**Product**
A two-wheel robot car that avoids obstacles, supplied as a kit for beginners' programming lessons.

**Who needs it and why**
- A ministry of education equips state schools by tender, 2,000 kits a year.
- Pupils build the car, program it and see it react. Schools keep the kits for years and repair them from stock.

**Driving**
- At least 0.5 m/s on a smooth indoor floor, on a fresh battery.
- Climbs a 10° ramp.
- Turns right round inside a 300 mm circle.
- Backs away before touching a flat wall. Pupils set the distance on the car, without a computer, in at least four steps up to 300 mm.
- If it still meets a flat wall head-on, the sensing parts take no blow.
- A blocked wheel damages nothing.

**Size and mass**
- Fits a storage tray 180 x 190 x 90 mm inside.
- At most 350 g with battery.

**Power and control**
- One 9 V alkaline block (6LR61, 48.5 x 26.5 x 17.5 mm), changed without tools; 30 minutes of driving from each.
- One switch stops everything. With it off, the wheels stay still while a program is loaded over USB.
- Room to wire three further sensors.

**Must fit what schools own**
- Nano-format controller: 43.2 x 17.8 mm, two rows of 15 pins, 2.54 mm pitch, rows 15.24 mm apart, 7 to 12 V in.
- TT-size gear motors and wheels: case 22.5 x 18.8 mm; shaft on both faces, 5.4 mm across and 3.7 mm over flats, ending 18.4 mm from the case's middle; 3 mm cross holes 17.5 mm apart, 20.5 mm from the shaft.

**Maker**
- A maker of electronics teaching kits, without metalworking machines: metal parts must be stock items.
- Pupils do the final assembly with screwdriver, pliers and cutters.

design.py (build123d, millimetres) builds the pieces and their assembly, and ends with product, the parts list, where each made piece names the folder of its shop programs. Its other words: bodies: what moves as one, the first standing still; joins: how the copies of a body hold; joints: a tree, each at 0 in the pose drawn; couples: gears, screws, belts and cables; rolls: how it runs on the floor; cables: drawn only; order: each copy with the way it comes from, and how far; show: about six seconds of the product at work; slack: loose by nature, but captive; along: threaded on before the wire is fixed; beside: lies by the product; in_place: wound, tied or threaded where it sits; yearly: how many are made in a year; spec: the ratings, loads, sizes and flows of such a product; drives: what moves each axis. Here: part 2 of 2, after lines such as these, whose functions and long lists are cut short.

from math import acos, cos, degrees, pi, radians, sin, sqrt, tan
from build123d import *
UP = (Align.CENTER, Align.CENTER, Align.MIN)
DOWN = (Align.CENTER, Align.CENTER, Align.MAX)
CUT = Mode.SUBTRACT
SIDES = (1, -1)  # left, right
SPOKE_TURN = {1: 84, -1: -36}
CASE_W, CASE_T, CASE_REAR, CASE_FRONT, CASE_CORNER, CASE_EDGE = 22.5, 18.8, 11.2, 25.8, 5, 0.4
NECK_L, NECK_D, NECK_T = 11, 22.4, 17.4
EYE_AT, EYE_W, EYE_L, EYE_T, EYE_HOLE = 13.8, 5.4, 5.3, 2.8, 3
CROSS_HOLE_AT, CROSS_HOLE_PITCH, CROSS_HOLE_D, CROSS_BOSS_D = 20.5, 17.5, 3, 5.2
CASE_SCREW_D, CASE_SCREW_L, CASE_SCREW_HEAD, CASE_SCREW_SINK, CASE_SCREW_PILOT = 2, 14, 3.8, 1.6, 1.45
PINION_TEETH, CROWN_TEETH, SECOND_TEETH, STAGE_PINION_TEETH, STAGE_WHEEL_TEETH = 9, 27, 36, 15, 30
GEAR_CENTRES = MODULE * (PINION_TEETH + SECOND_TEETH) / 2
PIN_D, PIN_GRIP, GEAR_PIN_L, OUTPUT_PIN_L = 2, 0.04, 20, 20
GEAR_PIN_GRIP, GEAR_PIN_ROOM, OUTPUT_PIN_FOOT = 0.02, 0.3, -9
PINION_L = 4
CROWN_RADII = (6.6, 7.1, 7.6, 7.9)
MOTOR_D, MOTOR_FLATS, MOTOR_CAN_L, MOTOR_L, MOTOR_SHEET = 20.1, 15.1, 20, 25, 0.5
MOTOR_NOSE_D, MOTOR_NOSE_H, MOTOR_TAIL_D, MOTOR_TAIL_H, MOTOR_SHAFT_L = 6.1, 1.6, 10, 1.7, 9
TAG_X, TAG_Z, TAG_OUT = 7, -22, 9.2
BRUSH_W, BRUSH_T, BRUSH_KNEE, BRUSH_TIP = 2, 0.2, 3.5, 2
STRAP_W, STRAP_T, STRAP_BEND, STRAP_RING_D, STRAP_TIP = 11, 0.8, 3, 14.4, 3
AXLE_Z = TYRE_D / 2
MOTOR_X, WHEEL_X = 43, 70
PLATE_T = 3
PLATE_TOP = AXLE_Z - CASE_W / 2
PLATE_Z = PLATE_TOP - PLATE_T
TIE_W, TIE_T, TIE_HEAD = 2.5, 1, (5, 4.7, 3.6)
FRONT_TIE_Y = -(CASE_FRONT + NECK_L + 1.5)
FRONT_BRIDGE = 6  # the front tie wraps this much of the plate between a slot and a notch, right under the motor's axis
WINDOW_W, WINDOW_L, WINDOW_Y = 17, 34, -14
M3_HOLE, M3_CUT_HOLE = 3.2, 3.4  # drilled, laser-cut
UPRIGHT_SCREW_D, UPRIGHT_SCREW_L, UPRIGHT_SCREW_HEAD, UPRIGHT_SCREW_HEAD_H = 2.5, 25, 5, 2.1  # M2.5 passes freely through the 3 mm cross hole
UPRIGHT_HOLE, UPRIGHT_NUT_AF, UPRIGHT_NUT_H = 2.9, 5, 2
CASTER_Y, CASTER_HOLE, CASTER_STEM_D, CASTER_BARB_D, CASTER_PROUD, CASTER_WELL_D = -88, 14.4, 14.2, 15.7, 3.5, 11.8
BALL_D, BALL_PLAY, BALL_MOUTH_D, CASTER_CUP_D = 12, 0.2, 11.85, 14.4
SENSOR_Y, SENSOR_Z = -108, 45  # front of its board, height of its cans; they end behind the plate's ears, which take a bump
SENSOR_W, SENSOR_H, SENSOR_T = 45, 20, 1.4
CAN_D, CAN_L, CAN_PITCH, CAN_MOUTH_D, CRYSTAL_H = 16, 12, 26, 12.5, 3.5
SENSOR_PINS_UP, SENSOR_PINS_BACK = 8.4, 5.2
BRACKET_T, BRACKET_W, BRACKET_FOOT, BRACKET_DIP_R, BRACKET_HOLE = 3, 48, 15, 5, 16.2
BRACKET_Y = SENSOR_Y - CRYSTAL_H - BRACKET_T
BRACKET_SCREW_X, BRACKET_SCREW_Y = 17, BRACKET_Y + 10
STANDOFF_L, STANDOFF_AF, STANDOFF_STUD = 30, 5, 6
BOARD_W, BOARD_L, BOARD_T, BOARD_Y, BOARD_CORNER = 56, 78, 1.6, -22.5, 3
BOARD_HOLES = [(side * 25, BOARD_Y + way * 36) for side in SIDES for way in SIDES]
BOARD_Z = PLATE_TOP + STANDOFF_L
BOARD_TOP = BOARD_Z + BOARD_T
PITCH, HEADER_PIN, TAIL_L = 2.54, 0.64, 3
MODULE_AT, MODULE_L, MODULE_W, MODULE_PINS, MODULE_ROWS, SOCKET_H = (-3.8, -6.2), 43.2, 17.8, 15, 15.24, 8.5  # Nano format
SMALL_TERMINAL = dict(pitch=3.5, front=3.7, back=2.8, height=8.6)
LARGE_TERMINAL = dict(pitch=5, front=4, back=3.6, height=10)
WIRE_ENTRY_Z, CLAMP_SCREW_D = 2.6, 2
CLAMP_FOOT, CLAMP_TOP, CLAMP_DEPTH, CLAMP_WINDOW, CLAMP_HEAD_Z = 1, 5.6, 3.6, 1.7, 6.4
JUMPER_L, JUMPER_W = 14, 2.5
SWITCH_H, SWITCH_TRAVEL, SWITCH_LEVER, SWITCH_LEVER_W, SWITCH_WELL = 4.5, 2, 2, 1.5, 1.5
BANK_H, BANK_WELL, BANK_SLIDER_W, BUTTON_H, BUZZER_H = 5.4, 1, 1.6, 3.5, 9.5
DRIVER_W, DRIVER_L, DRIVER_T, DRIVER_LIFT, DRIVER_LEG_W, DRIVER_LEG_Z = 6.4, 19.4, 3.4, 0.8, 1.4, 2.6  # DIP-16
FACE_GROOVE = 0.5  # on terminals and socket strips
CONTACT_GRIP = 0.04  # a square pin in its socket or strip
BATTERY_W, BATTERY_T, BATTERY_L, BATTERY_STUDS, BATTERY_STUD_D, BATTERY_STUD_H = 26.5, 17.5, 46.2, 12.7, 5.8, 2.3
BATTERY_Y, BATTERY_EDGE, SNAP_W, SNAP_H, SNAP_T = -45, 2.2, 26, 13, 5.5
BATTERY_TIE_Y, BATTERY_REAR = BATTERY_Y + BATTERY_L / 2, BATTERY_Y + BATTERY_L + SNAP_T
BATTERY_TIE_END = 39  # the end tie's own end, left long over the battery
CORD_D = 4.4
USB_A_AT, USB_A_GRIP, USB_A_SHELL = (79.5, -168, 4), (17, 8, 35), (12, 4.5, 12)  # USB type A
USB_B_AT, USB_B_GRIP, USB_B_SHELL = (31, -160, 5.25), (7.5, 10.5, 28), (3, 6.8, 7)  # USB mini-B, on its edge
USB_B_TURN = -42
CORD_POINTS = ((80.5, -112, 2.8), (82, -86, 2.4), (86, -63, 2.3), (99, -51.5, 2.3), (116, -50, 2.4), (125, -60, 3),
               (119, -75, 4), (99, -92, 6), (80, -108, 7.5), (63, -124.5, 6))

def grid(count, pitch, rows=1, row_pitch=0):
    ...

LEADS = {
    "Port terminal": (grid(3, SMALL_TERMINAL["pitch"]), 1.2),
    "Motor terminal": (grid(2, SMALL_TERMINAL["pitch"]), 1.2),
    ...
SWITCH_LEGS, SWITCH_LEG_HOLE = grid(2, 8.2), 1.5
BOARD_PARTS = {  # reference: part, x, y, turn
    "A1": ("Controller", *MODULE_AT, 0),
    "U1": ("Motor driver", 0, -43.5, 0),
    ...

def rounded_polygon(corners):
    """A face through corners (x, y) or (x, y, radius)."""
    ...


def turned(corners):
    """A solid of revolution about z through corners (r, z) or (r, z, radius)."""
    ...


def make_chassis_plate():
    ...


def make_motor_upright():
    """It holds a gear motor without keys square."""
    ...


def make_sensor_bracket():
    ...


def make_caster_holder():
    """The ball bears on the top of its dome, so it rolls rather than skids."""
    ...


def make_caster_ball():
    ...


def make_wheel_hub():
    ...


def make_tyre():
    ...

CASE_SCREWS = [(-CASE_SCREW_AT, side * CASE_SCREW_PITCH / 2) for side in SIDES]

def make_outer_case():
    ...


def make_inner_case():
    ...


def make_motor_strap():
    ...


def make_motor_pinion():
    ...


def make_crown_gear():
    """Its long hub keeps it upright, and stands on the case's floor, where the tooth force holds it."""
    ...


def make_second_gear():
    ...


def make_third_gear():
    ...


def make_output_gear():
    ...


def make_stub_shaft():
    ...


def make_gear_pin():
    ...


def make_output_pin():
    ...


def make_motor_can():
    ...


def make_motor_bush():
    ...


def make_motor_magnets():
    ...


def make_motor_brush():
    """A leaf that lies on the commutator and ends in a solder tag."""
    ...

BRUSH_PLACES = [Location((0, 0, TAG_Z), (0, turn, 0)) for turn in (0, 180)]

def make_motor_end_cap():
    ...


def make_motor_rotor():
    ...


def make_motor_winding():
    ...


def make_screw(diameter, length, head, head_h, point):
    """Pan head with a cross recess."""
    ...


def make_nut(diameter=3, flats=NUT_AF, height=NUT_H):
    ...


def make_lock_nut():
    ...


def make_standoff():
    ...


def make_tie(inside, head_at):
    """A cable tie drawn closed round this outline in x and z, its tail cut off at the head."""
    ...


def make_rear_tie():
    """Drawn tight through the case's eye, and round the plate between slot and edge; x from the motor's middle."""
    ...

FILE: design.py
def make_front_tie():
    """Round the motor's can and strap, and the plate between slot and notch."""
    with BuildSketch(mode=Mode.PRIVATE) as inside:
        with Locations((0, AXLE_Z)):
            Circle(MOTOR_D / 2)
            RectangleRounded(NECK_T + 2 * STRAP_T + 0.2, STRAP_W + 0.2, 0.3)
        with Locations((0, PLATE_TOP)):
            Rectangle(FRONT_BRIDGE, TIE_T, align=(Align.CENTER, Align.MIN))
        make_hull()
        with Locations((0, PLATE_TOP)):
            Rectangle(FRONT_BRIDGE, PLATE_T, align=(Align.CENTER, Align.MAX))
    return make_tie(inside.sketch, Location((0, 0, PLATE_Z - TIE_HEAD[2] / 2)))


def make_battery_tie():
    """Round the battery's middle. It stays closed: the battery slides out of it rearward."""
    half, top = BATTERY_W / 2, PLATE_TOP + BATTERY_T
    inside = rounded_polygon([(-half, PLATE_Z), (half, PLATE_Z), (half, top, BATTERY_EDGE), (-half, top, BATTERY_EDGE)])
    return make_tie(inside, Location((WINDOW_W / 2, 0, PLATE_Z - TIE_HEAD[2] / 2)))


def make_battery_end_tie():
    """Lengthwise round battery, snap and plate, as a stop at each end; x is the robot's y. Its catch faces the open tail, and its own end stays long, to close it by hand."""
    top, middle = PLATE_TOP + BATTERY_T, PLATE_TOP + BATTERY_T / 2
    over = [BATTERY_TIE_Y + way * TIE_W / 2 for way in SIDES]
    inside = rounded_polygon([(BATTERY_Y, PLATE_Z), *[(y, PLATE_Z - TIE_T) for y in reversed(over)], (BATTERY_REAR, PLATE_Z),
                              (BATTERY_REAR, middle + SNAP_H / 2, 1), (BATTERY_Y + BATTERY_L, top), *[(y, top + TIE_T) for y in over], (BATTERY_Y, top)])
    loop = make_tie(inside, Location((BATTERY_REAR + TIE_HEAD[2] / 2, 0, middle), (0, 90, 0)))
    end_z = top + 2 * TIE_T
    with BuildPart() as tie:
        add(loop)
        with Locations((BATTERY_REAR + 2 * TIE_T, 0, end_z)):
            Box(BATTERY_TIE_END, TIE_W, TIE_T, align=(Align.MAX, Align.CENTER, Align.MIN))
            Box(TIE_T, TIE_W, end_z - middle, align=(Align.MAX, Align.CENTER, Align.MAX))
    return tie.part


# ---------------------------------------------------------------- carrier board and its parts

def part_place(reference):
    _, x, y, turn = BOARD_PARTS[reference]
    return Location((x, y, BOARD_TOP), (0, 0, turn))


def lead_places(*references):
    return [part_place(reference) * Pos(*lead) for reference in references for lead in LEADS[BOARD_PARTS[reference][0]][0]]


def make_carrier_board():
    with BuildPart() as board:
        with BuildSketch():
            with Locations((0, BOARD_Y)):
                RectangleRounded(BOARD_W, BOARD_L, BOARD_CORNER)
            with Locations(*BOARD_HOLES):
                Circle(M3_HOLE / 2, mode=CUT)
            for part, x, y, turn in BOARD_PARTS.values():
                leads, drill = LEADS[part]
                with Locations(Location((x, y), turn)), Locations(*leads):
                    Circle(drill / 2, mode=CUT)
            with Locations(BOARD_PARTS["SW1"][1:3]), Locations(*SWITCH_LEGS):
                Circle(SWITCH_LEG_HOLE / 2, mode=CUT)
        extrude(amount=BOARD_T)
    return board.part


def tails(part, top=0, leads=None):
    """A part's solder tails, down through the board."""
    places, drill = LEADS[part]
    with BuildPart(mode=Mode.PRIVATE) as pins:
        with Locations(*[(x, y, -TAIL_L) for x, y in leads or places]):
            Cylinder(drill / 2 - 0.12, TAIL_L + top, align=UP)
    return pins.part


def make_terminal_clamp(part, pitch, **_):
    """One pole; the wire enters from -y."""
    with BuildPart() as clamp:
        add(tails(part, CLAMP_FOOT, [(0, 0)]))
        with Locations((0, 0, CLAMP_FOOT)):
            Box(0.8 * pitch, CLAMP_DEPTH, CLAMP_TOP - CLAMP_FOOT, align=UP)
        with Locations((0, 0, WIRE_ENTRY_Z - HEADER_PIN / 2)):
            Box(0.6 * pitch, CLAMP_DEPTH, CLAMP_WINDOW, align=UP, mode=CUT)
            Cylinder(CLAMP_SCREW_D / 2, CLAMP_TOP, align=UP, mode=CUT)
    return clamp.part


def make_terminal_screw(pitch, height, **_):
    tip, top = WIRE_ENTRY_Z + HEADER_PIN / 2, height - 0.8
    with BuildPart() as screw:
        add(turned([(0, tip), (CLAMP_SCREW_D / 2, tip), (CLAMP_SCREW_D / 2, CLAMP_HEAD_Z), (0.35 * pitch, CLAMP_HEAD_Z), (0.35 * pitch, top), (0, top)]))
        with Locations((0, 0, top)):
            Box(0.4, pitch, 0.6, align=DOWN, mode=CUT)
    return screw.part


def make_terminal_housing(part, pitch, front, back, height):
    poles = LEADS[part][0]
    with BuildPart() as housing:
        with BuildSketch(Plane.YZ):
            Polygon((-front, 0), (back, 0), (back, 0.7 * height), (0.6 * pitch, height), (-0.6 * pitch, height), (-front, 0.6 * height), align=None)
        extrude(amount=len(poles) * pitch / 2 + 0.25, both=True)
        with Locations(*[(x, y, CLAMP_FOOT) for x, y in poles]):
            Cylinder(0.38 * pitch, height, align=UP, mode=CUT)
            Box(0.8 * pitch, CLAMP_DEPTH, CLAMP_TOP - CLAMP_FOOT, align=UP, mode=CUT)
        with Locations(*[(x, -front, WIRE_ENTRY_Z + 0.3) for x, _ in poles]):
            Box(0.65 * pitch, 5, 2.3, mode=CUT)
        with Locations(*[(x, -front, 0) for x, _ in poles]):  # a slit under each entry
            Box(0.2 * pitch, 1.2, WIRE_ENTRY_Z, align=UP, mode=CUT)
        with Locations(*[(x + pitch / 2, y, 0) for x, _ in poles[:-1] for y in (-front, back)]):  # a groove between the poles
            Box(FACE_GROOVE, FACE_GROOVE, height, align=UP, mode=CUT)
        add(tails(part, CLAMP_FOOT), mode=CUT)
    return housing.part


def make_socket_strip(part, leads, width, height):
    """A row of contacts for square header pins."""
    xs, ys = zip(*leads)
    with BuildPart() as strip:
        Box(max(max(xs) - min(xs) + PITCH, width), max(max(ys) - min(ys) + PITCH, width), height, align=UP)
        across = Vector(0, width / 2) if len(set(ys)) == 1 else Vector(width / 2, 0)
        with Locations(*[(Vector(a) + Vector(b)) / 2 + way * across for a, b in zip(leads, leads[1:]) for way in SIDES]):  # a groove between the ways
            Box(FACE_GROOVE, FACE_GROOVE, height, align=UP, mode=CUT)
        add(tails(part, leads=leads))
        with Locations(*[(x, y, height) for x, y in leads]):
            Box(HEADER_PIN - CONTACT_GRIP, HEADER_PIN - CONTACT_GRIP, height - 2, align=DOWN, mode=CUT)
    return strip.part


def make_driver_body():
    with BuildPart() as body:
        with Locations((0, 0, DRIVER_LIFT)):
            Box(DRIVER_W, DRIVER_L, DRIVER_T, align=UP)
        chamfer(body.faces().sort_by(Axis.Z)[-1].edges(), 0.4)
        with Locations((0, DRIVER_L / 2, DRIVER_LIFT + DRIVER_T)):
            Cylinder(0.9, 0.7, align=DOWN, mode=CUT)
    return body.part


def make_driver_leg():
    """Its shoulder points to the chip, at -x."""
    reach = LEADS["Motor driver"][0][1][0] - DRIVER_W / 2
    with BuildPart() as leg:
        add(tails("Motor driver", leads=[(0, 0)]))
        Box(0.6, DRIVER_LEG_W, DRIVER_LEG_Z, align=UP)
        with Locations((-reach / 2, 0, DRIVER_LEG_Z)):
            Box(reach, DRIVER_LEG_W, 0.3, align=DOWN)
    return leg.part


def make_buzzer():
    with BuildPart() as buzzer:
        Cylinder(6, BUZZER_H, align=UP)
        fillet(buzzer.edges().group_by(Axis.Z)[-1], 0.4)
        with Locations((0, 0, BUZZER_H)):
            Hole(1.1, 2)
        add(tails("Buzzer"))
    return buzzer.part


def make_capacitor():
    with BuildPart() as can:
        Cylinder(3.15, 9, align=UP)  # low enough for the USB plug to pass over
        fillet(can.edges().filter_by(GeomType.CIRCLE), 0.5)
        add(tails("Capacitor"))
    return can.part


def make_switch_bank_body():
    with BuildPart() as body:
        Box(9.8, 9.2, BANK_H, align=UP)
        with Locations((0, 0, BANK_H)), GridLocations(0, PITCH, 1, 3):
            Box(2 * SWITCH_TRAVEL, BANK_SLIDER_W, BANK_WELL, align=DOWN, mode=CUT)
        add(tails("Switch bank"))
    return body.part


def make_switch_bank_sliders():
    with BuildPart() as sliders:
        with Locations((-SWITCH_TRAVEL / 2, 0, BANK_H - BANK_WELL)), GridLocations(0, PITCH, 1, 3):
            Box(SWITCH_TRAVEL, BANK_SLIDER_W, 2 * BANK_WELL, align=UP)
    return sliders.part


def make_power_switch_body():
    with BuildPart() as body:
        Box(8.6, 4.4, SWITCH_H, align=UP)
        with Locations((0, 0, SWITCH_H)):
            Box(SWITCH_LEVER + SWITCH_TRAVEL, SWITCH_LEVER_W, SWITCH_WELL, align=DOWN, mode=CUT)
        add(tails("Power switch"))
        with Locations(*SWITCH_LEGS):
            Box(0.4, 1.2, TAIL_L, align=DOWN)
    return body.part


def make_power_switch_lever():
    with BuildPart() as lever:
        with Locations((-SWITCH_TRAVEL / 2, 0, SWITCH_H - SWITCH_WELL)):
            Box(SWITCH_LEVER, SWITCH_LEVER_W, SWITCH_WELL + SWITCH_LEVER, align=UP)
    return lever.part


def make_start_button_body():
    with BuildPart() as body:
        Box(6, 6, BUTTON_H, align=UP)
        with Locations(*LEADS["Start button"][0]):
            Box(0.8, 0.9, 2, align=UP)
        add(tails("Start button"))
    return body.part


def make_start_button_cap():
    with BuildPart() as cap:
        with Locations((0, 0, BUTTON_H)):
            Cone(1.75, 1.6, 1.5, align=UP)
    return cap.part


def make_servo_header_pin():
    with BuildPart() as pin:
        with Locations((0, 0, -TAIL_L)):
            Box(HEADER_PIN, HEADER_PIN, TAIL_L + SOCKET_H, align=UP)
    return pin.part


def make_servo_header_base():
    with BuildPart() as base:
        Box(PITCH, 3 * PITCH, PITCH, align=UP)
        with Locations(*LEADS["Servo header"][0]):
            Box(HEADER_PIN - CONTACT_GRIP, HEADER_PIN - CONTACT_GRIP, PITCH, align=UP, mode=CUT)
    return base.part


# ---------------------------------------------------------------- controller module, bought: its board's underside is z = 0, its USB socket at +x

PROGRAM_PINS = [(x - MODULE_L / 2 + 2.6, y) for x, y in grid(2, PITCH, 3, PITCH)]


def make_controller_pins():
    with BuildPart() as pins:
        with Locations(*[(x, y, BOARD_T + 1) for x, y in LEADS["Controller"][0]]):
            Box(HEADER_PIN, HEADER_PIN, BOARD_T + 1 + PITCH + 5.5, align=DOWN)
        with Locations(*[(x, y, BOARD_T) for x, y in LEADS["Controller"][0]]):
            Cone(0.9, 0.5, 0.6, align=UP)
        with Locations(*[(x, y, BOARD_T) for x, y in PROGRAM_PINS]):
            Box(HEADER_PIN, HEADER_PIN, 8, align=UP)
        with Locations((MODULE_L / 2 - 3, 0, BOARD_T)):  # USB mini-B socket
            Box(9.2, 7.7, 3.9, align=UP)
        with Locations((MODULE_L / 2 - 1, 0, BOARD_T + 0.4)):
            Box(7, 6.9, 3.1, align=UP, mode=CUT)
        with Locations((MODULE_L / 2 - 2, 0, BOARD_T + 3)), GridLocations(0, 3.6, 1, 2):  # slots beside its spring tongue
            Box(4.4, 0.8, 1, align=UP, mode=CUT)
        with Locations((-3.5, 0, BOARD_T)):  # reset button
            Box(3, 4.5, 1.5, align=UP)
            Cylinder(0.9, 2.2, align=UP)
        with Locations((-8.5, 0, BOARD_T)), GridLocations(0, 2.8, 1, 4):  # lamps
            Box(2, 1.25, 0.8, align=UP)
        with Locations((0.5, -4, BOARD_T)):  # resonator
            Box(3.2, 1.3, 0.9, align=UP)
        with Locations(Location((5.5, 0, BOARD_T), (0, 0, 45))), PolarLocations(4, 4), GridLocations(0, 0.8, 1, 8):  # the processor's legs
            Box(1, 0.35, 0.5, align=UP)
    return pins.part


def make_controller_board():
    with BuildPart() as board:
        with BuildSketch():
            Rectangle(MODULE_L, MODULE_W)
            with Locations(*LEADS["Controller"][0]):
                Rectangle(HEADER_PIN, HEADER_PIN, mode=CUT)
            with GridLocations(MODULE_L - PITCH, MODULE_ROWS, 2, 2):
                Circle(0.85, mode=CUT)
        extrude(amount=BOARD_T)
    return board.part


def make_controller_chips():
    with BuildPart() as chips:
        with Locations(Location((5.5, 0, BOARD_T), (0, 0, 45))):
            Box(7, 7, 1.1, align=UP)
        with Locations((2.6 - MODULE_L / 2, 0, BOARD_T)):
            Box(2 * PITCH, 3 * PITCH, PITCH, align=UP)
        with GridLocations(0, MODULE_ROWS, 1, 2):
            Box(MODULE_PINS * PITCH, PITCH, PITCH, align=DOWN)
        Box(10, 4, 1.5, align=DOWN)  # USB bridge
        with Locations((-12, 0)):
            Box(3.5, 6.5, 1.6, align=DOWN)  # 5 V regulator
        with Locations(*LEADS["Controller"][0], *PROGRAM_PINS):
            Box(HEADER_PIN, HEADER_PIN, 20, mode=CUT)
    return chips.part


# ---------------------------------------------------------------- sensor, bought: its board's front is z = 0, its pins point to +y

SENSOR_PINS = [x for x, _ in grid(4, PITCH)]
SENSOR_SMALL_PARTS = [(side * x, y) for side in SIDES for x, y in ((2.5, -7.8), (12, -7.8), (16, -7.8), (12, 6), (16, 6), (16, 8))]  # along the board's edges


def make_sensor_pins():
    with BuildPart() as pins:
        with Locations(*[(x, SENSOR_PINS_UP, 1.2) for x in SENSOR_PINS]):
            Box(HEADER_PIN, HEADER_PIN, 1.2 + SENSOR_PINS_BACK + HEADER_PIN / 2, align=DOWN)
        with Locations(*[(x, SENSOR_PINS_UP + 3.5, -SENSOR_PINS_BACK) for x in SENSOR_PINS]):
            Box(HEADER_PIN, 7, HEADER_PIN)
        with BuildSketch():  # crystal
            with Locations((0, 2.8 - SENSOR_H / 2)):
                SlotOverall(10, 4)
        extrude(amount=CRYSTAL_H)
        with Locations((0, -1, -SENSOR_T)), GridLocations(15, 0, 3, 1), GridLocations(5, 1.27, 2, 7):  # the chips' legs
            Box(1, 0.45, 0.8, align=DOWN)
        with Locations((0, -1, -SENSOR_T)), GridLocations(15, 2, 2, 7):  # resistors
            Box(1.8, 1, 0.5, align=DOWN)
        with Locations(*[(x, y, -SENSOR_T) for x, y in SENSOR_SMALL_PARTS]):
            Box(1.8, 1, 0.5, align=DOWN)
    return pins.part


def make_sensor_board():
    with BuildPart() as board:
        with BuildSketch():
            Rectangle(SENSOR_W, SENSOR_H)
            with GridLocations(SENSOR_W - 3.6, SENSOR_H - 3.6, 2, 2):
                Circle(0.9, mode=CUT)
            with Locations(*[(x, SENSOR_PINS_UP) for x in SENSOR_PINS]):
                Rectangle(HEADER_PIN, HEADER_PIN, mode=CUT)
        extrude(amount=-SENSOR_T)
    return board.part


def make_sensor_chips():
    with BuildPart() as chips:
        with Locations((0, -1, -SENSOR_T)), GridLocations(15, 0, 3, 1):
            Box(4, 9, 1.5, align=DOWN)
        with Locations((0, SENSOR_PINS_UP, -SENSOR_T)):
            Box(4 * PITCH, PITCH, PITCH, align=DOWN)
            with GridLocations(PITCH, 0, 4, 1):
                Box(HEADER_PIN, HEADER_PIN, PITCH, align=DOWN, mode=CUT)
    return chips.part


def make_sensor_cans():
    r, mouth = CAN_D / 2, CAN_MOUTH_D / 2
    with BuildPart() as cans:
        with GridLocations(CAN_PITCH, 0, 2, 1):
            add(turned([(0, 0), (r, 0), (r, CAN_L, 0.6), (mouth, CAN_L), (mouth, 1), (0, 1)]))
    return cans.part


def make_sensor_mesh():
    with BuildPart() as mesh:
        with Locations((0, 0, CAN_L - 0.3)), GridLocations(CAN_PITCH, 0, 2, 1):
            Cylinder(CAN_MOUTH_D / 2, 0.3, align=DOWN)
    return mesh.part


def make_jumper_socket():
    """Its mouth is z = 0, its wire leaves at +z."""
    with BuildPart() as socket:
        Box(JUMPER_W, JUMPER_W, JUMPER_L, align=UP)
        Box(HEADER_PIN - CONTACT_GRIP, HEADER_PIN - CONTACT_GRIP, 7, align=UP, mode=CUT)
        with Locations((0, -JUMPER_W / 2, 5)):
            Box(1.4, 0.8, 3, mode=CUT)
    return socket.part


def make_jumper_plug():
    """Its shoulder is z = 0, its wire leaves at +z."""
    with BuildPart() as plug:
        Box(JUMPER_W, JUMPER_W, JUMPER_L, align=UP)
        Box(HEADER_PIN, HEADER_PIN, 5, align=DOWN)
    return plug.part


# ---------------------------------------------------------------- battery and USB lead, bought

def make_battery():
    with BuildPart() as battery:
        with BuildSketch():
            RectangleRounded(BATTERY_W, BATTERY_T, BATTERY_EDGE)
        extrude(amount=BATTERY_L)
        with Locations((0, 0, BATTERY_L)), GridLocations(BATTERY_STUDS, 0, 2, 1):
            Cylinder(BATTERY_STUD_D / 2, BATTERY_STUD_H, align=UP)
    return battery.part


def make_battery_snap():
    with BuildPart() as snap:
        with BuildSketch(Plane.XY.offset(BATTERY_L)):
            RectangleRounded(SNAP_W, SNAP_H, 4)
        extrude(amount=SNAP_T)
        fillet(snap.faces().sort_by(Axis.Z)[-1].edges(), 1.2)
        with Locations((0, 0, BATTERY_L)), GridLocations(BATTERY_STUDS, 0, 2, 1):
            Cylinder(BATTERY_STUD_D / 2 - 0.03, BATTERY_STUD_H + 0.2, align=UP, mode=CUT)
    return snap.part


def usb_grip(width, height, length):
    """Its front is z = 0, the cord leaves at -z."""
    neck, relief = CORD_D / 2 + 2.6, 0.25 * length
    with BuildPart(mode=Mode.PRIVATE) as grip:
        with BuildSketch(Plane.XZ):
            side = [(width / 2, 0), (width / 2, -0.5 * length), (min(neck, width / 2 - 0.5), -0.62 * length), (min(neck, width / 2 - 0.5), relief - length)]
            Polygon(*[(-x, z) for x, z in side], *side[::-1], align=None)
        extrude(amount=height / 2, both=True)
        fillet(grip.edges().filter_by(Axis.Y, reverse=True).filter_by(Axis.X, reverse=True), 1.5)
        if width > height:  # a sunk panel in each broad face
            with Locations((0, 0, -0.27 * length)), GridLocations(0, height, 1, 2):
                Box(width - 6, 0.8, 0.36 * length, mode=CUT)
        else:  # ribs for the fingers on each narrow face
            with Locations(*[(0, 0, -3 - 2.5 * k) for k in range(4)]), GridLocations(0, height, 1, 2):
                Box(width - 3.5, 0.8, 1.2, mode=CUT)
        with Locations((0, 0, -length)):
            Cylinder(CORD_D / 2 + 0.4, relief, align=UP)
        with Locations(*[(0, 0, k * relief / 4 - length) for k in range(4)]):
            Cylinder(CORD_D / 2 + 1.1, relief / 7, align=UP)
    return grip.part


def make_usb_shell(width, height, length):
    with BuildPart() as shell:
        with BuildSketch():
            RectangleRounded(width, height, 0.6)
        extrude(amount=length)
        with Locations((0, 0.2 * height * (width > height), length)):
            Box(width - 0.7, height - 0.7 - 0.4 * height * (width > height), length - 2, align=DOWN, mode=CUT)
        if width > height:
            with Locations((0, height / 2, length / 2)), GridLocations(5.6, 0, 2, 1):
                Box(2.3, 2, 2.3, mode=CUT)
    return shell.part


USB_A_PLACE = Location(USB_A_AT, (90, 0, 0))
USB_B_PLACE = Location(USB_B_AT, (0, 0, USB_B_TURN)) * Rot(90, 0, 0)


def make_usb_lead():
    start, end = USB_A_PLACE * Pos(0, 0, 1 - USB_A_GRIP[2]), USB_B_PLACE * Pos(0, 0, 1 - USB_B_GRIP[2])
    with BuildPart() as lead:
        with BuildLine():
            Spline(start.position, *CORD_POINTS, end.position, tangents=(-start.z_axis.direction, end.z_axis.direction))
        with BuildSketch(Plane(start)):
            Circle(CORD_D / 2)
        sweep()
        add(USB_A_PLACE * usb_grip(*USB_A_GRIP))
        add(USB_B_PLACE * usb_grip(*USB_B_GRIP))
    return lead.part


# ---------------------------------------------------------------- places

def drive_place(side):
    return Plane((side * MOTOR_X, 0, AXLE_Z), x_dir=(0, 1, 0), z_dir=(side, 0, 0)).location


DRIVES = [drive_place(side) for side in SIDES]  # gears and motor: z points to the wheel
CASES = [Location((side * MOTOR_X, 0, AXLE_Z), drive_place(1).orientation) for side in SIDES]  # both stand on their keys, screw heads to the left
OUTPUTS = [drive_place(side) * Rot(0, 0, SPOKE_TURN[side]) for side in SIDES]
WHEELS = [place * Pos(0, 0, WHEEL_X - MOTOR_X) for place in OUTPUTS]
ON_GEAR_PIN = [place * Location((-GEAR_CENTRES, 0, 0), (0, 0, 180)) for place in DRIVES]
MOTORS = [place * Plane((-CASE_FRONT, 0, 0), x_dir=(0, 1, 0), z_dir=(1, 0, 0)).location for place in DRIVES]
UPRIGHTS = [Plane((x, 0, PLATE_TOP), x_dir=(0, 1, 0), z_dir=(1, 0, 0)).location for x in (MOTOR_X - CASE_T / 2 - PLATE_T, CASE_T / 2 - MOTOR_X)]
UPPER_CROSS_HOLES = [place * Pos(-CROSS_HOLE_AT, side * CROSS_HOLE_PITCH / 2, 0) for place, side in zip(DRIVES, SIDES)]
FLIP = Rot(180, 0, 0)
MODULE_PLACE = part_place("A1") * Pos(0, 0, SOCKET_H + PITCH)
SENSOR_PLACE = Location((0, SENSOR_Y, SENSOR_Z), (90, 0, 0))
BATTERY_PLACE = Location((0, BATTERY_Y, PLATE_TOP + BATTERY_T / 2), (-90, 0, 0))
PORTS, OUTLETS = [f"J{k}" for k in range(4, 10)], ["J2", "J3"]
BRACKET_SCREWS = [(side * BRACKET_SCREW_X, BRACKET_SCREW_Y) for side in SIDES]
JUMPER_SOCKETS = [Location((x, SENSOR_Y + SENSOR_PINS_BACK, SENSOR_Z + SENSOR_PINS_UP + HEADER_PIN / 2)) for x in SENSOR_PINS]
JUMPER_POLES = (("J6", 0), ("J6", 2), ("J4", 2), ("J4", 1))  # ground, echo, trigger, 5 V


def wire_entry(reference, pole, out):
    """The way into a terminal's pole, so far before the pins' row; z points out of the terminal."""
    x, _ = LEADS[BOARD_PARTS[reference][0]][0][pole]
    return part_place(reference) * Location((x, -out, WIRE_ENTRY_Z), (90, 0, 0))


JUMPER_PLUGS = [wire_entry(*pole, SMALL_TERMINAL["front"]) for pole in JUMPER_POLES]

if __name__ == "__main__":
    outer_case, inner_case, strap = make_outer_case(), make_inner_case(), make_motor_strap()
    pinion, crown, second, third = make_motor_pinion(), make_crown_gear(), make_second_gear(), make_third_gear()
    output, stub, gear_pin, output_pin = make_output_gear(), make_stub_shaft(), make_gear_pin(), make_output_pin()
    can, bush, magnets, end_cap = make_motor_can(), make_motor_bush(), make_motor_magnets(), make_motor_end_cap()
    brush, rotor, winding = make_motor_brush(), make_motor_rotor(), make_motor_winding()
    hub, tyre, front_tie, rear_tie = make_wheel_hub(), make_tyre(), make_front_tie(), make_rear_tie()
    case_screw = make_screw(CASE_SCREW_D, CASE_SCREW_L, CASE_SCREW_HEAD, 1.6, 1.6)
    board_screw, bracket_screw = make_screw(3, 6, 5.6, 2.4, 0.35), make_screw(3, 12, 5.6, 2.4, 0.35)
    nut, lock_nut, standoff = make_nut(), make_lock_nut(), make_standoff()
    upright, upright_nut = make_motor_upright(), make_nut(UPRIGHT_SCREW_D, UPRIGHT_NUT_AF, UPRIGHT_NUT_H)
    upright_screw = make_screw(UPRIGHT_SCREW_D, UPRIGHT_SCREW_L, UPRIGHT_SCREW_HEAD, UPRIGHT_SCREW_HEAD_H, 0.35)
    jumper_socket, jumper_plug = make_jumper_socket(), make_jumper_plug()
    port_housing, motor_housing = (make_terminal_housing(part, **SMALL_TERMINAL) for part in ("Port terminal", "Motor terminal"))
    clamp, clamp_screw = make_terminal_clamp("Port terminal", **SMALL_TERMINAL), make_terminal_screw(**SMALL_TERMINAL)
    battery_clamp, battery_screw = make_terminal_clamp("Battery terminal", **LARGE_TERMINAL), make_terminal_screw(**LARGE_TERMINAL)
    driver_leg, header_pin = make_driver_leg(), make_servo_header_pin()
    module_socket = make_socket_strip("Controller", grid(MODULE_PINS, PITCH), PITCH, SOCKET_H)
    tie_places = [Location((side * MOTOR_X, 0, 0), (0, 0, 90 - 90 * side)) for side in SIDES]

    assembly = Compound(children=[
        Pos(0, 0, PLATE_Z) * make_chassis_plate(),  # Chassis plate-1
        Pos(0, CASTER_Y, 0) * make_caster_holder(),  # Caster holder-1
        Pos(0, CASTER_Y, BALL_D / 2) * make_caster_ball(),  # Caster ball-1
        *[place * hub for place in WHEELS],  # Wheel hub
        *[place * tyre for place in WHEELS],  # Tyre
        *[place * outer_case for place in CASES],  # Outer case
        *[place * FLIP * inner_case for place in CASES],  # Inner case
        *[place * Pos(x, y, CASE_T / 2 - CASE_SCREW_SINK) * case_screw for place in CASES for x, y in CASE_SCREWS],  # Case screw
        *[place * output for place in OUTPUTS],  # Output gear
        *[place * FLIP * stub for place in OUTPUTS],  # Stub shaft
        *[place * Pos(0, 0, OUTPUT_PIN_FOOT) * output_pin for place in OUTPUTS],  # Output pin
        *[place * Pos(0, 0, -GEAR_PIN_L / 2) * gear_pin for place in ON_GEAR_PIN],  # Gear pin
        *[place * third for place in ON_GEAR_PIN],  # Third gear
        *[place * second for place in DRIVES],  # Second gear
        *[place * crown for place in ON_GEAR_PIN],  # Crown gear
        *[place * Location((0, 0, MOTOR_SHAFT_L - PINION_L), (0, 0, 90)) * pinion for place in MOTORS],  # Motor pinion
        *[place * can for place in MOTORS],  # Motor can
        *[place * bush for place in MOTORS],  # Motor bush
        *[place * magnets for place in MOTORS],  # Motor magnets
        *[place * end_cap for place in MOTORS],  # Motor end cap
        *[place * seat * brush for place in MOTORS for seat in BRUSH_PLACES],  # Motor brush
        *[place * rotor for place in MOTORS],  # Motor rotor
        *[place * winding for place in MOTORS],  # Motor winding
        *[place * strap for place in DRIVES],  # Motor strap
        *[place * upright for place in UPRIGHTS],  # Motor upright
        *[place * Pos(0, 0, CASE_T / 2) * upright_screw for place in UPPER_CROSS_HOLES],  # Upright screw
        *[place * Pos(0, 0, -CASE_T / 2 - PLATE_T) * FLIP * upright_nut for place in UPPER_CROSS_HOLES],  # Upright nut
        *[Pos(0, FRONT_TIE_Y, 0) * place * front_tie for place in tie_places],  # Front tie
        *[Pos(0, EYE_AT, 0) * place * rear_tie for place in tie_places],  # Rear tie
        *[Pos(x, y, PLATE_TOP) * standoff for x, y in BOARD_HOLES],  # Standoff
        *[Pos(x, y, PLATE_Z) * FLIP * nut for x, y in BOARD_HOLES],  # Nut
        *[Pos(x, y, PLATE_TOP + BRACKET_T) * lock_nut for x, y in BRACKET_SCREWS],  # Lock nut
        *[Pos(x, y, BOARD_TOP) * board_screw for x, y in BOARD_HOLES],  # Board screw
        *[Pos(x, y, PLATE_Z) * FLIP * bracket_screw for x, y in BRACKET_SCREWS],  # Bracket screw
        Pos(0, 0, BOARD_Z) * make_carrier_board(),  # Carrier board-1
        *[part_place(j) * port_housing for j in PORTS],  # Port terminal
        *[part_place(j) * motor_housing for j in OUTLETS],  # Motor terminal
        *[place * clamp for place in lead_places(*PORTS, *OUTLETS)],  # Terminal clamp
        *[place * clamp_screw for place in lead_places(*PORTS, *OUTLETS)],  # Terminal screw
        part_place("J1") * make_terminal_housing("Battery terminal", **LARGE_TERMINAL),  # Battery terminal-1
        *[place * battery_clamp for place in lead_places("J1")],  # Battery clamp
        *[place * battery_screw for place in lead_places("J1")],  # Battery clamp screw
        *[part_place("A1") * Pos(0, side * MODULE_ROWS / 2, 0) * module_socket for side in SIDES],  # Module socket
        part_place("U1") * make_driver_body(),  # Motor driver-1
        *[place * Rot(0, 0, 180 * (k % 2 == 0)) * driver_leg for k, place in enumerate(lead_places("U1"))],  # Driver leg
        part_place("BZ1") * make_buzzer(),  # Buzzer-1
        part_place("C1") * make_capacitor(),  # Capacitor-1
        part_place("SW1") * make_power_switch_body(),  # Power switch-1
        part_place("SW1") * make_power_switch_lever(),  # Power switch lever-1
        part_place("SW2") * make_start_button_body(),  # Start button-1
        part_place("SW2") * make_start_button_cap(),  # Start button cap-1
        part_place("SW3") * make_switch_bank_body(),  # Switch bank-1
        part_place("SW3") * make_switch_bank_sliders(),  # Switch bank sliders-1
        part_place("J10") * make_servo_header_base(),  # Servo header-1
        *[place * header_pin for place in lead_places("J10")],  # Servo header pin
        part_place("J11") * make_socket_strip("Serial socket", LEADS["Serial socket"][0], 4, 7),  # Serial socket-1
        MODULE_PLACE * make_controller_board(),  # Controller-1
        MODULE_PLACE * make_controller_chips(),  # Controller chips-1
        MODULE_PLACE * make_controller_pins(),  # Controller pins-1
        Pos(0, BRACKET_Y, PLATE_TOP) * make_sensor_bracket(),  # Sensor bracket-1
        SENSOR_PLACE * make_sensor_board(),  # Sensor board-1
        SENSOR_PLACE * make_sensor_cans(),  # Sensor cans-1
        SENSOR_PLACE * make_sensor_mesh(),  # Sensor mesh-1
        SENSOR_PLACE * make_sensor_chips(),  # Sensor chips-1
        SENSOR_PLACE * make_sensor_pins(),  # Sensor pins-1
        *[place * jumper_socket for place in JUMPER_SOCKETS],  # Jumper socket
        *[place * jumper_plug for place in JUMPER_PLUGS],  # Jumper plug
        BATTERY_PLACE * make_battery(),  # Battery-1
        BATTERY_PLACE * make_battery_snap(),  # Battery snap-1
        Pos(0, BATTERY_TIE_Y, 0) * make_battery_tie(),  # Battery tie-1
        Rot(0, 0, 90) * make_battery_end_tie(),  # Battery end tie-1
        Pos(0, 0, 0) * make_usb_lead(),  # USB lead-1
        USB_A_PLACE * make_usb_shell(*USB_A_SHELL),  # USB A shell-1
        USB_B_PLACE * make_usb_shell(*USB_B_SHELL),  # USB mini shell-1
    ])

# ---------------------------------------------------------------- product

def bought(name, material, finish, grams, **more):
    return {"bought": name, "material": material, "finish": finish, "grams": grams, **more}


def made(folder, material, finish, **more):
    return {"folder": folder, "material": material, "finish": finish, **more}


def clamp_thread(male):
    low, high = (WIRE_ENTRY_Z + HEADER_PIN / 2, CLAMP_HEAD_Z) if male else (WIRE_ENTRY_Z - HEADER_PIN / 2 + CLAMP_WINDOW, CLAMP_TOP)
    return [{"male": male, "d": CLAMP_SCREW_D, "pitch": 0.4, "from": [0, 0, high], "to": [0, 0, low]}]


def copies(piece, count, first=1):
    return [f"{piece}-{first + k}" for k in range(count)]


def wire(colour, start, points, end):
    """A 26 AWG wire that leaves start and reaches end along their z axes."""
    path = [start.position, *map(Vector, points), end.position]
    ways = [start.z_axis.direction, *[(b - a).normalized() for a, b in zip(path, path[2:])], -end.z_axis.direction]
    return {"d": 1.3, "finish": f"{colour} plastic", "through": [["chassis", list(p), list(way)] for p, way in zip(path, ways)]}


def jumper(k, colour, loop):
    x, across = SENSOR_PINS[k], 1.4 * (k - 1.5)
    arch = [(0.8 * x - 0.5, -100.5, 73.5), (across - 2, -93.5, 75.5), (across - 2, -84, 69), (across - 1, -72, 55.5), (across - 2, -62, 47.5),
            (0.8 * across - 10, 0.6 * across - 47, 46.5), (0.3 * across - 24, across - 36.5, 46.5)]
    return wire(colour, JUMPER_SOCKETS[k] * Pos(0, 0, JUMPER_L), arch + loop, JUMPER_PLUGS[k] * Pos(0, 0, JUMPER_L))


def motor_tag(drive, upper):
    return MOTORS[drive] * Location(((TAG_X + BRUSH_T / 2) * SIDES[drive] * upper, -TAG_OUT, TAG_Z), (90, 0, 0))


def snap_lead(across):
    return BATTERY_PLACE * Location((-SNAP_W / 2, across, BATTERY_L + 3), (0, -90, 0))


MOTOR_NAME = "small brushed DC motor 130, 6 V, 12500 rpm, 1 A stalled, knurled shaft"
MODULE_NAME = "Arduino Nano controller module, ATmega328P, 7 to 12 V in, 5 V 19 mA"
SENSOR_NAME = "HC-SR04 ultrasonic sensor module, 5 V 15 mA"
TERMINAL_NAME, INLET_NAME = "screw terminal KF350, 3.5 mm pitch, 10 A", "screw terminal KF126, 2 poles, 5 mm pitch, 10 A"
DRIVER_NAME = "L293NE dual H-bridge chip, DIP-16, 1 A a channel, 2 A peak, thermal shutdown"
SWITCH_NAME, BUTTON_NAME = "slide switch SPDT, 8.6 x 4.4, 2 mm travel, 12 V 0.1 A", "tact switch 6 x 6 x 5, 12 V 50 mA"
BANK_NAME, HEADER_NAME = "DIP switch, 3 ways, 24 V 25 mA", "pin header, male 1x3, 2.54 mm pitch"
USB_NAME = "USB lead, A to mini-B, 0.3 m"
MOTOR_PARTS = ("Motor can", "Motor bush", "Motor magnets", "Motor end cap", "Motor rotor", "Motor winding")
GEAR_STACK = ("Stub shaft", "Output pin", "Gear pin", "Crown gear", "Second gear", "Third gear", "Output gear")
SENSOR_PARTS = ["Sensor board-1", "Sensor cans-1", "Sensor mesh-1", "Sensor chips-1", "Sensor pins-1"]
BATTERY_TIES = ("Battery tie-1", "Battery end tie-1")
USB_PARTS = ["USB lead-1", "USB A shell-1", "USB mini shell-1"]
SOLDERED = [  # each unit on the carrier board: what is soldered, and the rest of it
    (copies("Driver leg", 16), ["Motor driver-1"]), (["Power switch-1"], ["Power switch lever-1"]), (["Start button-1"], ["Start button cap-1"]),
    (["Switch bank-1"], ["Switch bank sliders-1"]), (copies("Servo header pin", 3), ["Servo header-1"]),
    *[([part], []) for part in ("Serial socket-1", *copies("Module socket", 2), "Buzzer-1", "Capacitor-1")],
    (copies("Battery clamp", 2), ["Battery terminal-1", *copies("Battery clamp screw", 2)]),
    *[(copies("Terminal clamp", poles, first), [housing, *copies("Terminal screw", poles, first)])
      for kind, count, poles, start in (("Port terminal", len(PORTS), 3, 1), ("Motor terminal", len(OUTLETS), 2, 1 + 3 * len(PORTS)))
      for housing, first in zip(copies(kind, count), range(start, start + count * poles, poles))]]
DRIVE_SIDES = (("left", 1, 1), ("right", 2, -1))  # name, copy, side

ABOVE, BELOW, AHEAD, BEHIND, LEFT = [0, 0, 1], [0, 0, -1], [0, -1, 0], [0, 1, 0], [1, 0, 0]


def put(names, way, travel):
    return {"put": names if isinstance(names, list) else [names], "from": way, "travel": travel}


def drive_steps(name, n, side):
    """The wheel is pushed on while the gear motor is in the hand; then the keys go into the plate."""
    out = [side, 0, 0]
    first, last = ("Inner case", "Outer case")[::side]
    return [
        {"group": f"{name} motor", "steps": [
            {"put": [*[f"{part}-{n}" for part in MOTOR_PARTS], *copies("Motor brush", 2, 2 * n - 1)]}, put(f"Motor pinion-{n}", BEHIND, 10)]},
        {"group": f"{name} wheel", "steps": [{"put": [f"Wheel hub-{n}"]}, put(f"Tyre-{n}", out, 35)]},
        {"group": f"{name} gear motor", "steps": [
            {"put": [f"{first}-{n}"]},
            *[put(f"{part}-{n}", out, 35) for part in (*GEAR_STACK, last)],
            put(copies("Case screw", 2, 2 * n - 1), LEFT, 20),
            put(f"@{name} motor", AHEAD, 25), put(f"Motor strap-{n}", AHEAD, 30),
            put(f"Motor upright-{n}", [-side, 0, 0], 20), put(f"Upright screw-{n}", out, 30), put(f"Upright nut-{n}", [-side, 0, 0], 10),
            put(f"@{name} wheel", out, 20)]},
        put(f"@{name} gear motor", ABOVE, 60),
        {"put": [f"Front tie-{n}"], "in_place": "threaded"},
        {"put": [f"Rear tie-{n}"], "in_place": "threaded"}]


def hinge(name, at, axis):
    return {"name": name, "type": "hinge", "on": "chassis", "moves": name, "at": at, "axis": axis}


product = {
    "name": "Two-wheel obstacle-avoiding robot car",
    "yearly": 2000,
    "pieces": {
        "Chassis plate": made("chassis_plate", "acrylic", "#141114 plastic"),
        "Sensor bracket": made("sensor_bracket", "acrylic", "clear"),
        "Carrier board": made("carrier_board", "FR4", "#b0221e plastic"),
        "Caster holder": made("caster_holder", "PP", "#e4e0e6 plastic"),
        "Wheel hub": made("wheel_hub", "ABS", "#ecec28 plastic"),
        "Tyre": made("tyre", "TPE", "black rubber"),
        "Outer case": made("outer_case", "ABS", "#ecec28 plastic"),
        "Inner case": made("inner_case", "ABS", "#ecec28 plastic"),
        "Motor pinion": made("motor_pinion", "acetal (POM)", "white plastic"),
        "Crown gear": made("crown_gear", "acetal (POM)", "white plastic"),
        "Second gear": made("second_gear", "acetal (POM)", "white plastic"),
        "Third gear": made("third_gear", "acetal (POM)", "white plastic"),
        "Output gear": made("output_gear", "acetal (POM)", "white plastic"),
        "Stub shaft": made("stub_shaft", "acetal (POM)", "white plastic"),
        "Motor strap": made("motor_strap", "PET", "clear", flexible=True),
        "Motor upright": made("motor_upright", "acrylic", "#141114 plastic"),
        "Caster ball": {"bought": "BALL 12"},
        "Gear pin": {"bought": "ISO2338 2x20"},
        "Output pin": bought("toy axle 2 x 20 +-0.05, hardened steel, both ends knurled", "hardened steel", "steel", 0.5),
        "Case screw": {"bought": "TAPPING 2x14"},
        "Board screw": {"bought": "ISO7045 M3x6"},  # bought with a nylon locking patch
        "Bracket screw": {"bought": "ISO7045 M3x12"},
        "Nut": {"bought": "ISO4032 M3"},
        "Lock nut": {"bought": "ISO10511 M3"},
        "Upright screw": bought("pan head screw M2.5 x 25, cross recess, nylon locking patch", "zinc steel", "zinc steel", 1.1, threads=[
            {"male": True, "d": UPRIGHT_SCREW_D, "pitch": 0.45, "from": [0, 0, 0], "to": [0, 0, -UPRIGHT_SCREW_L]}]),
        "Upright nut": bought("hexagon nut M2.5, 5 across flats", "zinc steel", "zinc steel", 0.26, threads=[
            {"male": False, "d": UPRIGHT_SCREW_D, "pitch": 0.45, "from": [0, 0, 0], "to": [0, 0, UPRIGHT_NUT_H]}]),
        "Standoff": bought("male-female hexagon standoff M3 x 30 + 6, 5 across flats, brass, nylon patch on the stud", "brass", "brass", 5.4, threads=[
            {"male": True, "d": 3, "pitch": 0.5, "from": [0, 0, 0], "to": [0, 0, -STANDOFF_STUD]},
            {"male": False, "d": 3, "pitch": 0.5, "from": [0, 0, STANDOFF_L], "to": [0, 0, STANDOFF_L - STANDOFF_STUD]}]),
        "Front tie": bought("cable tie 2.5 x 160, nylon, 80 N", "pa66", "black plastic", 0.3, flexible=True),
        "Rear tie": bought("cable tie 2.5 x 100, nylon, 80 N", "pa66", "black plastic", 0.2, flexible=True),
        "Battery tie": bought("releasable cable tie 2.5 x 160, nylon, 80 N", "pa66", "black plastic", 0.4, flexible=True),
        "Battery end tie": bought("releasable cable tie 2.5 x 200, nylon, 80 N", "pa66", "black plastic", 0.5, flexible=True),
        "Motor can": bought(MOTOR_NAME, "steel", "zinc steel", 5.6),
        "Motor bush": bought(MOTOR_NAME, "sintered bronze", "bronze", 0.3),
        "Motor magnets": bought(MOTOR_NAME, "ferrite", "dark grey paint", 4.2),
        "Motor end cap": bought(MOTOR_NAME, "nylon", "black plastic", 1.1),
        "Motor brush": bought(MOTOR_NAME, "phosphor bronze", "copper", 0.05),
        "Motor rotor": bought(MOTOR_NAME, "steel", "steel", 4.4),
        "Motor winding": bought(MOTOR_NAME, "copper", "copper", 1.8),  # with the commutator
        "Port terminal": bought(TERMINAL_NAME, "pa66", "#4fa545 plastic", 0.5),
        "Motor terminal": bought(TERMINAL_NAME, "pa66", "#74bd7c plastic", 0.35),
        "Terminal clamp": bought(TERMINAL_NAME, "brass, tinned", "tin", 0.26, threads=clamp_thread(False)),
        "Terminal screw": bought(TERMINAL_NAME, "zinc steel", "zinc steel", 0.14, threads=clamp_thread(True)),
        "Battery terminal": bought(INLET_NAME, "pa66", "#74bd7c plastic", 0.5),
        "Battery clamp": bought(INLET_NAME, "brass, tinned", "tin", 0.4, threads=clamp_thread(False)),
        "Battery clamp screw": bought(INLET_NAME, "zinc steel", "zinc steel", 0.2, threads=clamp_thread(True)),
        # Sockets, buzzer, capacitor and switches are each one with their metal leads
        "Module socket": bought("socket strip for a controller module, 15 ways, 2.54 mm pitch", "pbt", "black plastic", 1.3),
        "Serial socket": bought("socket strip, 4 ways, 2.54 mm pitch, red", "pbt", "#d62c1c plastic", 0.4),
        "Servo header": bought(HEADER_NAME, "pbt", "black plastic", 0.1),
        "Servo header pin": bought(HEADER_NAME, "brass, tinned", "tin", 0.04),
        "Motor driver": bought(DRIVER_NAME, "epoxy", "#2a282b plastic", 0.8),
        "Driver leg": bought(DRIVER_NAME, "copper, tinned", "tin", 0.02),
        "Buzzer": bought("magnetic buzzer 12 x 9.5, 5 V 30 mA", "pbt", "#232124 plastic", 1.6),
        "Capacitor": bought("electrolytic capacitor 220 uF 16 V, 6.3 x 9", "aluminium", "aluminium", 0.5),
        "Power switch": bought(SWITCH_NAME, "zinc steel", "zinc steel", 0.37),
        "Power switch lever": bought(SWITCH_NAME, "pom", "black plastic", 0.04),
        "Start button": bought(BUTTON_NAME, "zinc steel", "zinc steel", 0.25),
        "Start button cap": bought(BUTTON_NAME, "pom", "black plastic", 0.03),
        "Switch bank": bought(BANK_NAME, "pbt", "#e0453a plastic", 0.6),
        "Switch bank sliders": bought(BANK_NAME, "pom", "white plastic", 0.03),
        "Controller": bought(MODULE_NAME, "FR4", "#27376e paint", 2.6),
        "Controller chips": bought(MODULE_NAME, "epoxy", "#232124 plastic", 1.6),
        "Controller pins": bought(MODULE_NAME, "brass, tinned", "tin", 2.8),  # with the USB socket, button and lamps
        "Sensor board": bought(SENSOR_NAME, "FR4", "#222a66 paint", 2.6),
        "Sensor cans": bought(SENSOR_NAME, "aluminium", "aluminium", 4.4),
        "Sensor mesh": bought(SENSOR_NAME, "steel gauze", "black paint", 0.2),
        "Sensor chips": bought(SENSOR_NAME, "epoxy", "#232124 plastic", 0.5),
        "Sensor pins": bought(SENSOR_NAME, "brass, tinned", "tin", 0.9),  # with the crystal and small parts
        "Jumper socket": bought("jumper wire socket, 2.54 mm, 1 pole, crimped", "pbt", "black plastic", 0.5),  # one with its contact
        "Jumper plug": bought("jumper wire plug, 2.54 mm, 1 pole, crimped", "pbt", "black plastic", 0.5),  # one with its brass pin
        "Battery": bought("9 V battery 6LR61 alkaline, 0.55 Ah", "steel case with cells", "black paint", 45),
        "Battery snap": bought("snap clip for a 9 V block, with two leads", "pvc", "black plastic", 2.4),
        "USB lead": bought(USB_NAME, "pvc, with a copper cable", "#6f86dc plastic", 15),
        "USB A shell": bought(USB_NAME, "steel", "nickel", 1.4),
        "USB mini shell": bought(USB_NAME, "steel", "nickel", 0.5),
    },
    "bodies": {
        "chassis": ["Chassis plate-1"],
        "caster ball": ["Caster ball-1"],
        **{f"{name} {body}": [f"{part}-{n}" for part in parts] for name, n, _ in DRIVE_SIDES for body, parts in {
            "wheel": ("Wheel hub", "Tyre", "Output gear", "Output pin", "Stub shaft"),
            "third gear": ("Third gear",), "second gear": ("Second gear",), "crown gear": ("Crown gear",),
            "rotor": ("Motor rotor", "Motor winding", "Motor pinion")}.items()},
    },
    "joins": [
        ["Caster holder-1", "Chassis plate-1", "snap"],
        ["Sensor cans-1", "Sensor bracket-1", "press"],  # pushed in under the springy rim until the crystal meets the bracket
        *[[f"{a}-{n}", f"{b}-{n}", how] for n in (1, 2) for a, b, how in (
            ("Tyre", "Wheel hub", "press"), ("Wheel hub", "Output gear", "press"), ("Output pin", "Output gear", "press"),
            ("Output pin", "Stub shaft", "press"), ("Gear pin", "Outer case", "press"), ("Gear pin", "Inner case", "press"),
            ("Motor pinion", "Motor rotor", "press"), ("Motor strap", "Outer case", "snap"),
            ("Motor strap", "Inner case", "snap"), ("Front tie", "Motor can", "tie"), ("Rear tie", "Outer case", "tie"))],
        *[[tie, "Chassis plate-1", "tie"] for tie in (*copies("Front tie", 2), *copies("Rear tie", 2), *BATTERY_TIES)],
        *[[tie, "Battery-1", "tie"] for tie in BATTERY_TIES],
        *[["Servo header-1", pin, "press"] for pin in copies("Servo header pin", 3)],
        ["Battery snap-1", "Battery-1", "press"],
        *[[lead, "Carrier board-1", "solder"] for leads, _ in SOLDERED for lead in leads],
        *[["Controller pins-1", socket, "press"] for socket in copies("Module socket", 2)],
        *[[socket, "Sensor pins-1", "press"] for socket in copies("Jumper socket", 4)],
    ],
    "joints": [
        *[joint for name, _, side in DRIVE_SIDES for joint in (
            hinge(f"{name} wheel", [side * MOTOR_X, 0, AXLE_Z], [1, 0, 0]),
            hinge(f"{name} third gear", [side * MOTOR_X, -GEAR_CENTRES, AXLE_Z], [1, 0, 0]),
            hinge(f"{name} second gear", [side * MOTOR_X, 0, AXLE_Z], [1, 0, 0]),
            hinge(f"{name} crown gear", [side * MOTOR_X, -GEAR_CENTRES, AXLE_Z], [1, 0, 0]),
            hinge(f"{name} rotor", [side * MOTOR_X, -GEAR_CENTRES - CROWN_RADII[1], AXLE_Z], [0, side, 0]))],
        {"name": "caster", "type": "ball", "on": "chassis", "moves": "caster ball", "at": [0, CASTER_Y, BALL_D / 2], "axis": [1, 0, 0], "slack": True},
    ],
    "couples": [
        {"follows": f"{name} {follows}", "drive": f"{name} {drive}", "ratio": -ratio, "between": [f"{a}-{n}", f"{b}-{n}"]}
        for name, n, _ in DRIVE_SIDES for follows, drive, ratio, a, b in (
            ("third gear", "wheel", STAGE_WHEEL_TEETH / STAGE_PINION_TEETH, "Third gear", "Output gear"),
            ("second gear", "third gear", STAGE_WHEEL_TEETH / STAGE_PINION_TEETH, "Second gear", "Third gear"),
            ("crown gear", "second gear", SECOND_TEETH / PINION_TEETH, "Crown gear", "Second gear"),
            ("rotor", "crown gear", CROWN_TEETH / PINION_TEETH, "Motor pinion", "Crown gear"))],
    # 0.7 mN m at 0.28 A, and 2.5 mN m at the 0.7 A that battery and driver pass, times 48, at 65% efficiency; 250 rpm is 0.86 m/s
    "drives": [{"joint": f"{name} wheel", "by": [f"Motor can-{n}", f"Motor rotor-{n}"], "rated": 0.022, "peak": 0.078, "speed": 1500}
               for name, n, _ in DRIVE_SIDES],
    "rolls": {"along": AHEAD, "wheels": [[f"{name} wheel", f"Tyre-{n}"] for name, n, _ in DRIVE_SIDES]},
    "beside": USB_PARTS,
    # Rails: motor rail, from the 9 V battery by J1, a 0.75 A resettable fuse, a MOSFET that the power switch works, and a Schottky diode;
    #        0.45 A cruising, 1.3 A with both motors stalled, when it sags to 6 V (4.5 V on a part-used battery).
    #        7.5 V for the controller, 0.13 A, from a step-up converter that holds it down to 2 V on the motor rail.
    #        5 V from the controller's regulator, 0.13 A, for the driver's logic, the buzzer, the ports and the sensor.
    # Right motor: L293NE (1 A a channel, with Schottky clamp diodes) outputs 3 and 4, terminal J2; 0.28 A at rated torque, 0.7 A stalled.
    # Left motor: outputs 1 and 2, terminal J3; the same. Forward, both red leads are plus; they go to the lower tags, so the rotors turn opposite ways.
    # Stall: each motor has its own resettable fuse (holds 0.3 A, trips by 0.6 A, and by 0.45 A once the driver beside it is hot),
    #        and the controller reads the motor rail's sag at A6.
    # Sensor: ground (yellow) and echo (orange, A2) at port J6, trigger (red, A0) and 5 V (brown) at port J4; 15 mA.
    # Battery: a red and a black lead from its snap to terminal J1
    # Stop: the power switch cuts the battery from drives and logic; the converter's diode keeps USB power off the motor rail.
    #       There are no brakes, encoders or fans.
    "cables": [
        jumper(0, "yellow", [(-38.5, -36.5, 46.5), (-44, -38, 50), (-42.5, -42, 55)]),
        jumper(1, "orange", [(-40, -35, 47.5), (-48.5, -39, 51.5), (-44.5, -47.5, 55.5)]),
        jumper(2, "red", [(-39.5, -33, 46.5), (-46.5, -31, 51), (-44, -26.5, 56.5)]),
        jumper(3, "brown", [(-40.5, -31.5, 46.5), (-48, -29, 51), (-44.5, -23, 56)]),
        wire("blue", wire_entry("J2", 0, 1),
             [(7, -61, 55.5), (7.5, -67, 50.5), (4, -68, 43.5), (-5, -62, 41.5), (-21, -50, 40.5)], motor_tag(1, 1)),
        wire("red", wire_entry("J2", 1, 1),
             [(11, -61, 55.5), (10, -67.5, 50), (5.5, -70.5, 42), (-5, -62.5, 39.5), (-19, -52, 37), (-26.5, -48.5, 28)], motor_tag(1, -1)),
        wire("red", wire_entry("J3", 0, 1),
             [(-11.5, -61, 55), (-15.5, -66, 46.5), (-15.5, -71, 36), (-10.5, -75.5, 31), (-2.5, -73, 33), (4, -63, 35), (19, -52, 30)], motor_tag(0, -1)),
        wire("blue", wire_entry("J3", 1, 1),
             [(-8, -61.5, 55), (-11.5, -66, 46), (-12, -70.5, 38), (-7.5, -72.5, 34.5), (-1.5, -70, 35.5), (6, -60, 39), (21, -50.5, 40.5)], motor_tag(0, 1)),
        wire("red", snap_lead(-1.2), [(-18.5, 7.5, 33.5), (-16, 15.5, 41), (-13, 21.5, 49.5), (-12.5, 18.5, 56.5)], wire_entry("J1", 0, 1)),
        wire("black", snap_lead(1.2), [(-19.5, 7.5, 30.5), (-19, 15.5, 40), (-18, 21.5, 49), (-17.5, 18, 56)], wire_entry("J1", 1, 1)),
    ],
    "order": [  # gears and journals are greased before the case is shut, and the wires go in last
        {"put": ["Chassis plate-1"]},
        {"group": "caster", "steps": [{"put": ["Caster holder-1"]}, put("Caster ball-1", BELOW, 15)]},
        put("@caster", BELOW, 15),
        put(copies("Standoff", 4), ABOVE, 12), put(copies("Nut", 4), BELOW, 8),
        put("Sensor bracket-1", ABOVE, 10), put(copies("Bracket screw", 2), BELOW, 16), put(copies("Lock nut", 2), ABOVE, 10),
        *[step for drive in DRIVE_SIDES for step in drive_steps(*drive)],
        put(SENSOR_PARTS, BEHIND, 15),
        {"group": "carrier", "steps": [{"put": ["Carrier board-1"]}, *[put(leads + rest, ABOVE, 16) for leads, rest in SOLDERED]]},
        put("@carrier", ABOVE, 20), put(copies("Board screw", 4), ABOVE, 12),
        put(["Controller-1", "Controller chips-1", "Controller pins-1"], ABOVE, 15),
        *[put(socket, ABOVE, 12) for socket in copies("Jumper socket", 4)],
        put(copies("Jumper plug", 4), [-1, 0, 0], 8),
        {"group": "battery", "steps": [{"put": ["Battery-1"]}, put("Battery snap-1", BEHIND, 8)]},
        put("@battery", BEHIND, 70),
        *[{"put": [tie], "in_place": "threaded"} for tie in BATTERY_TIES],
        put(USB_PARTS, ABOVE, 20),
    ],
    "show": [
        {"move": {"roll": way, "caster.turn": degrees(2 * way / BALL_D)}, "seconds": seconds} for way, seconds in ((220, 2), (100, 1.5), (320, 2.5))],
    "spec": {"grams": 300, "volts": 9},  # the mass is an estimate, with the battery and without the USB lead
}
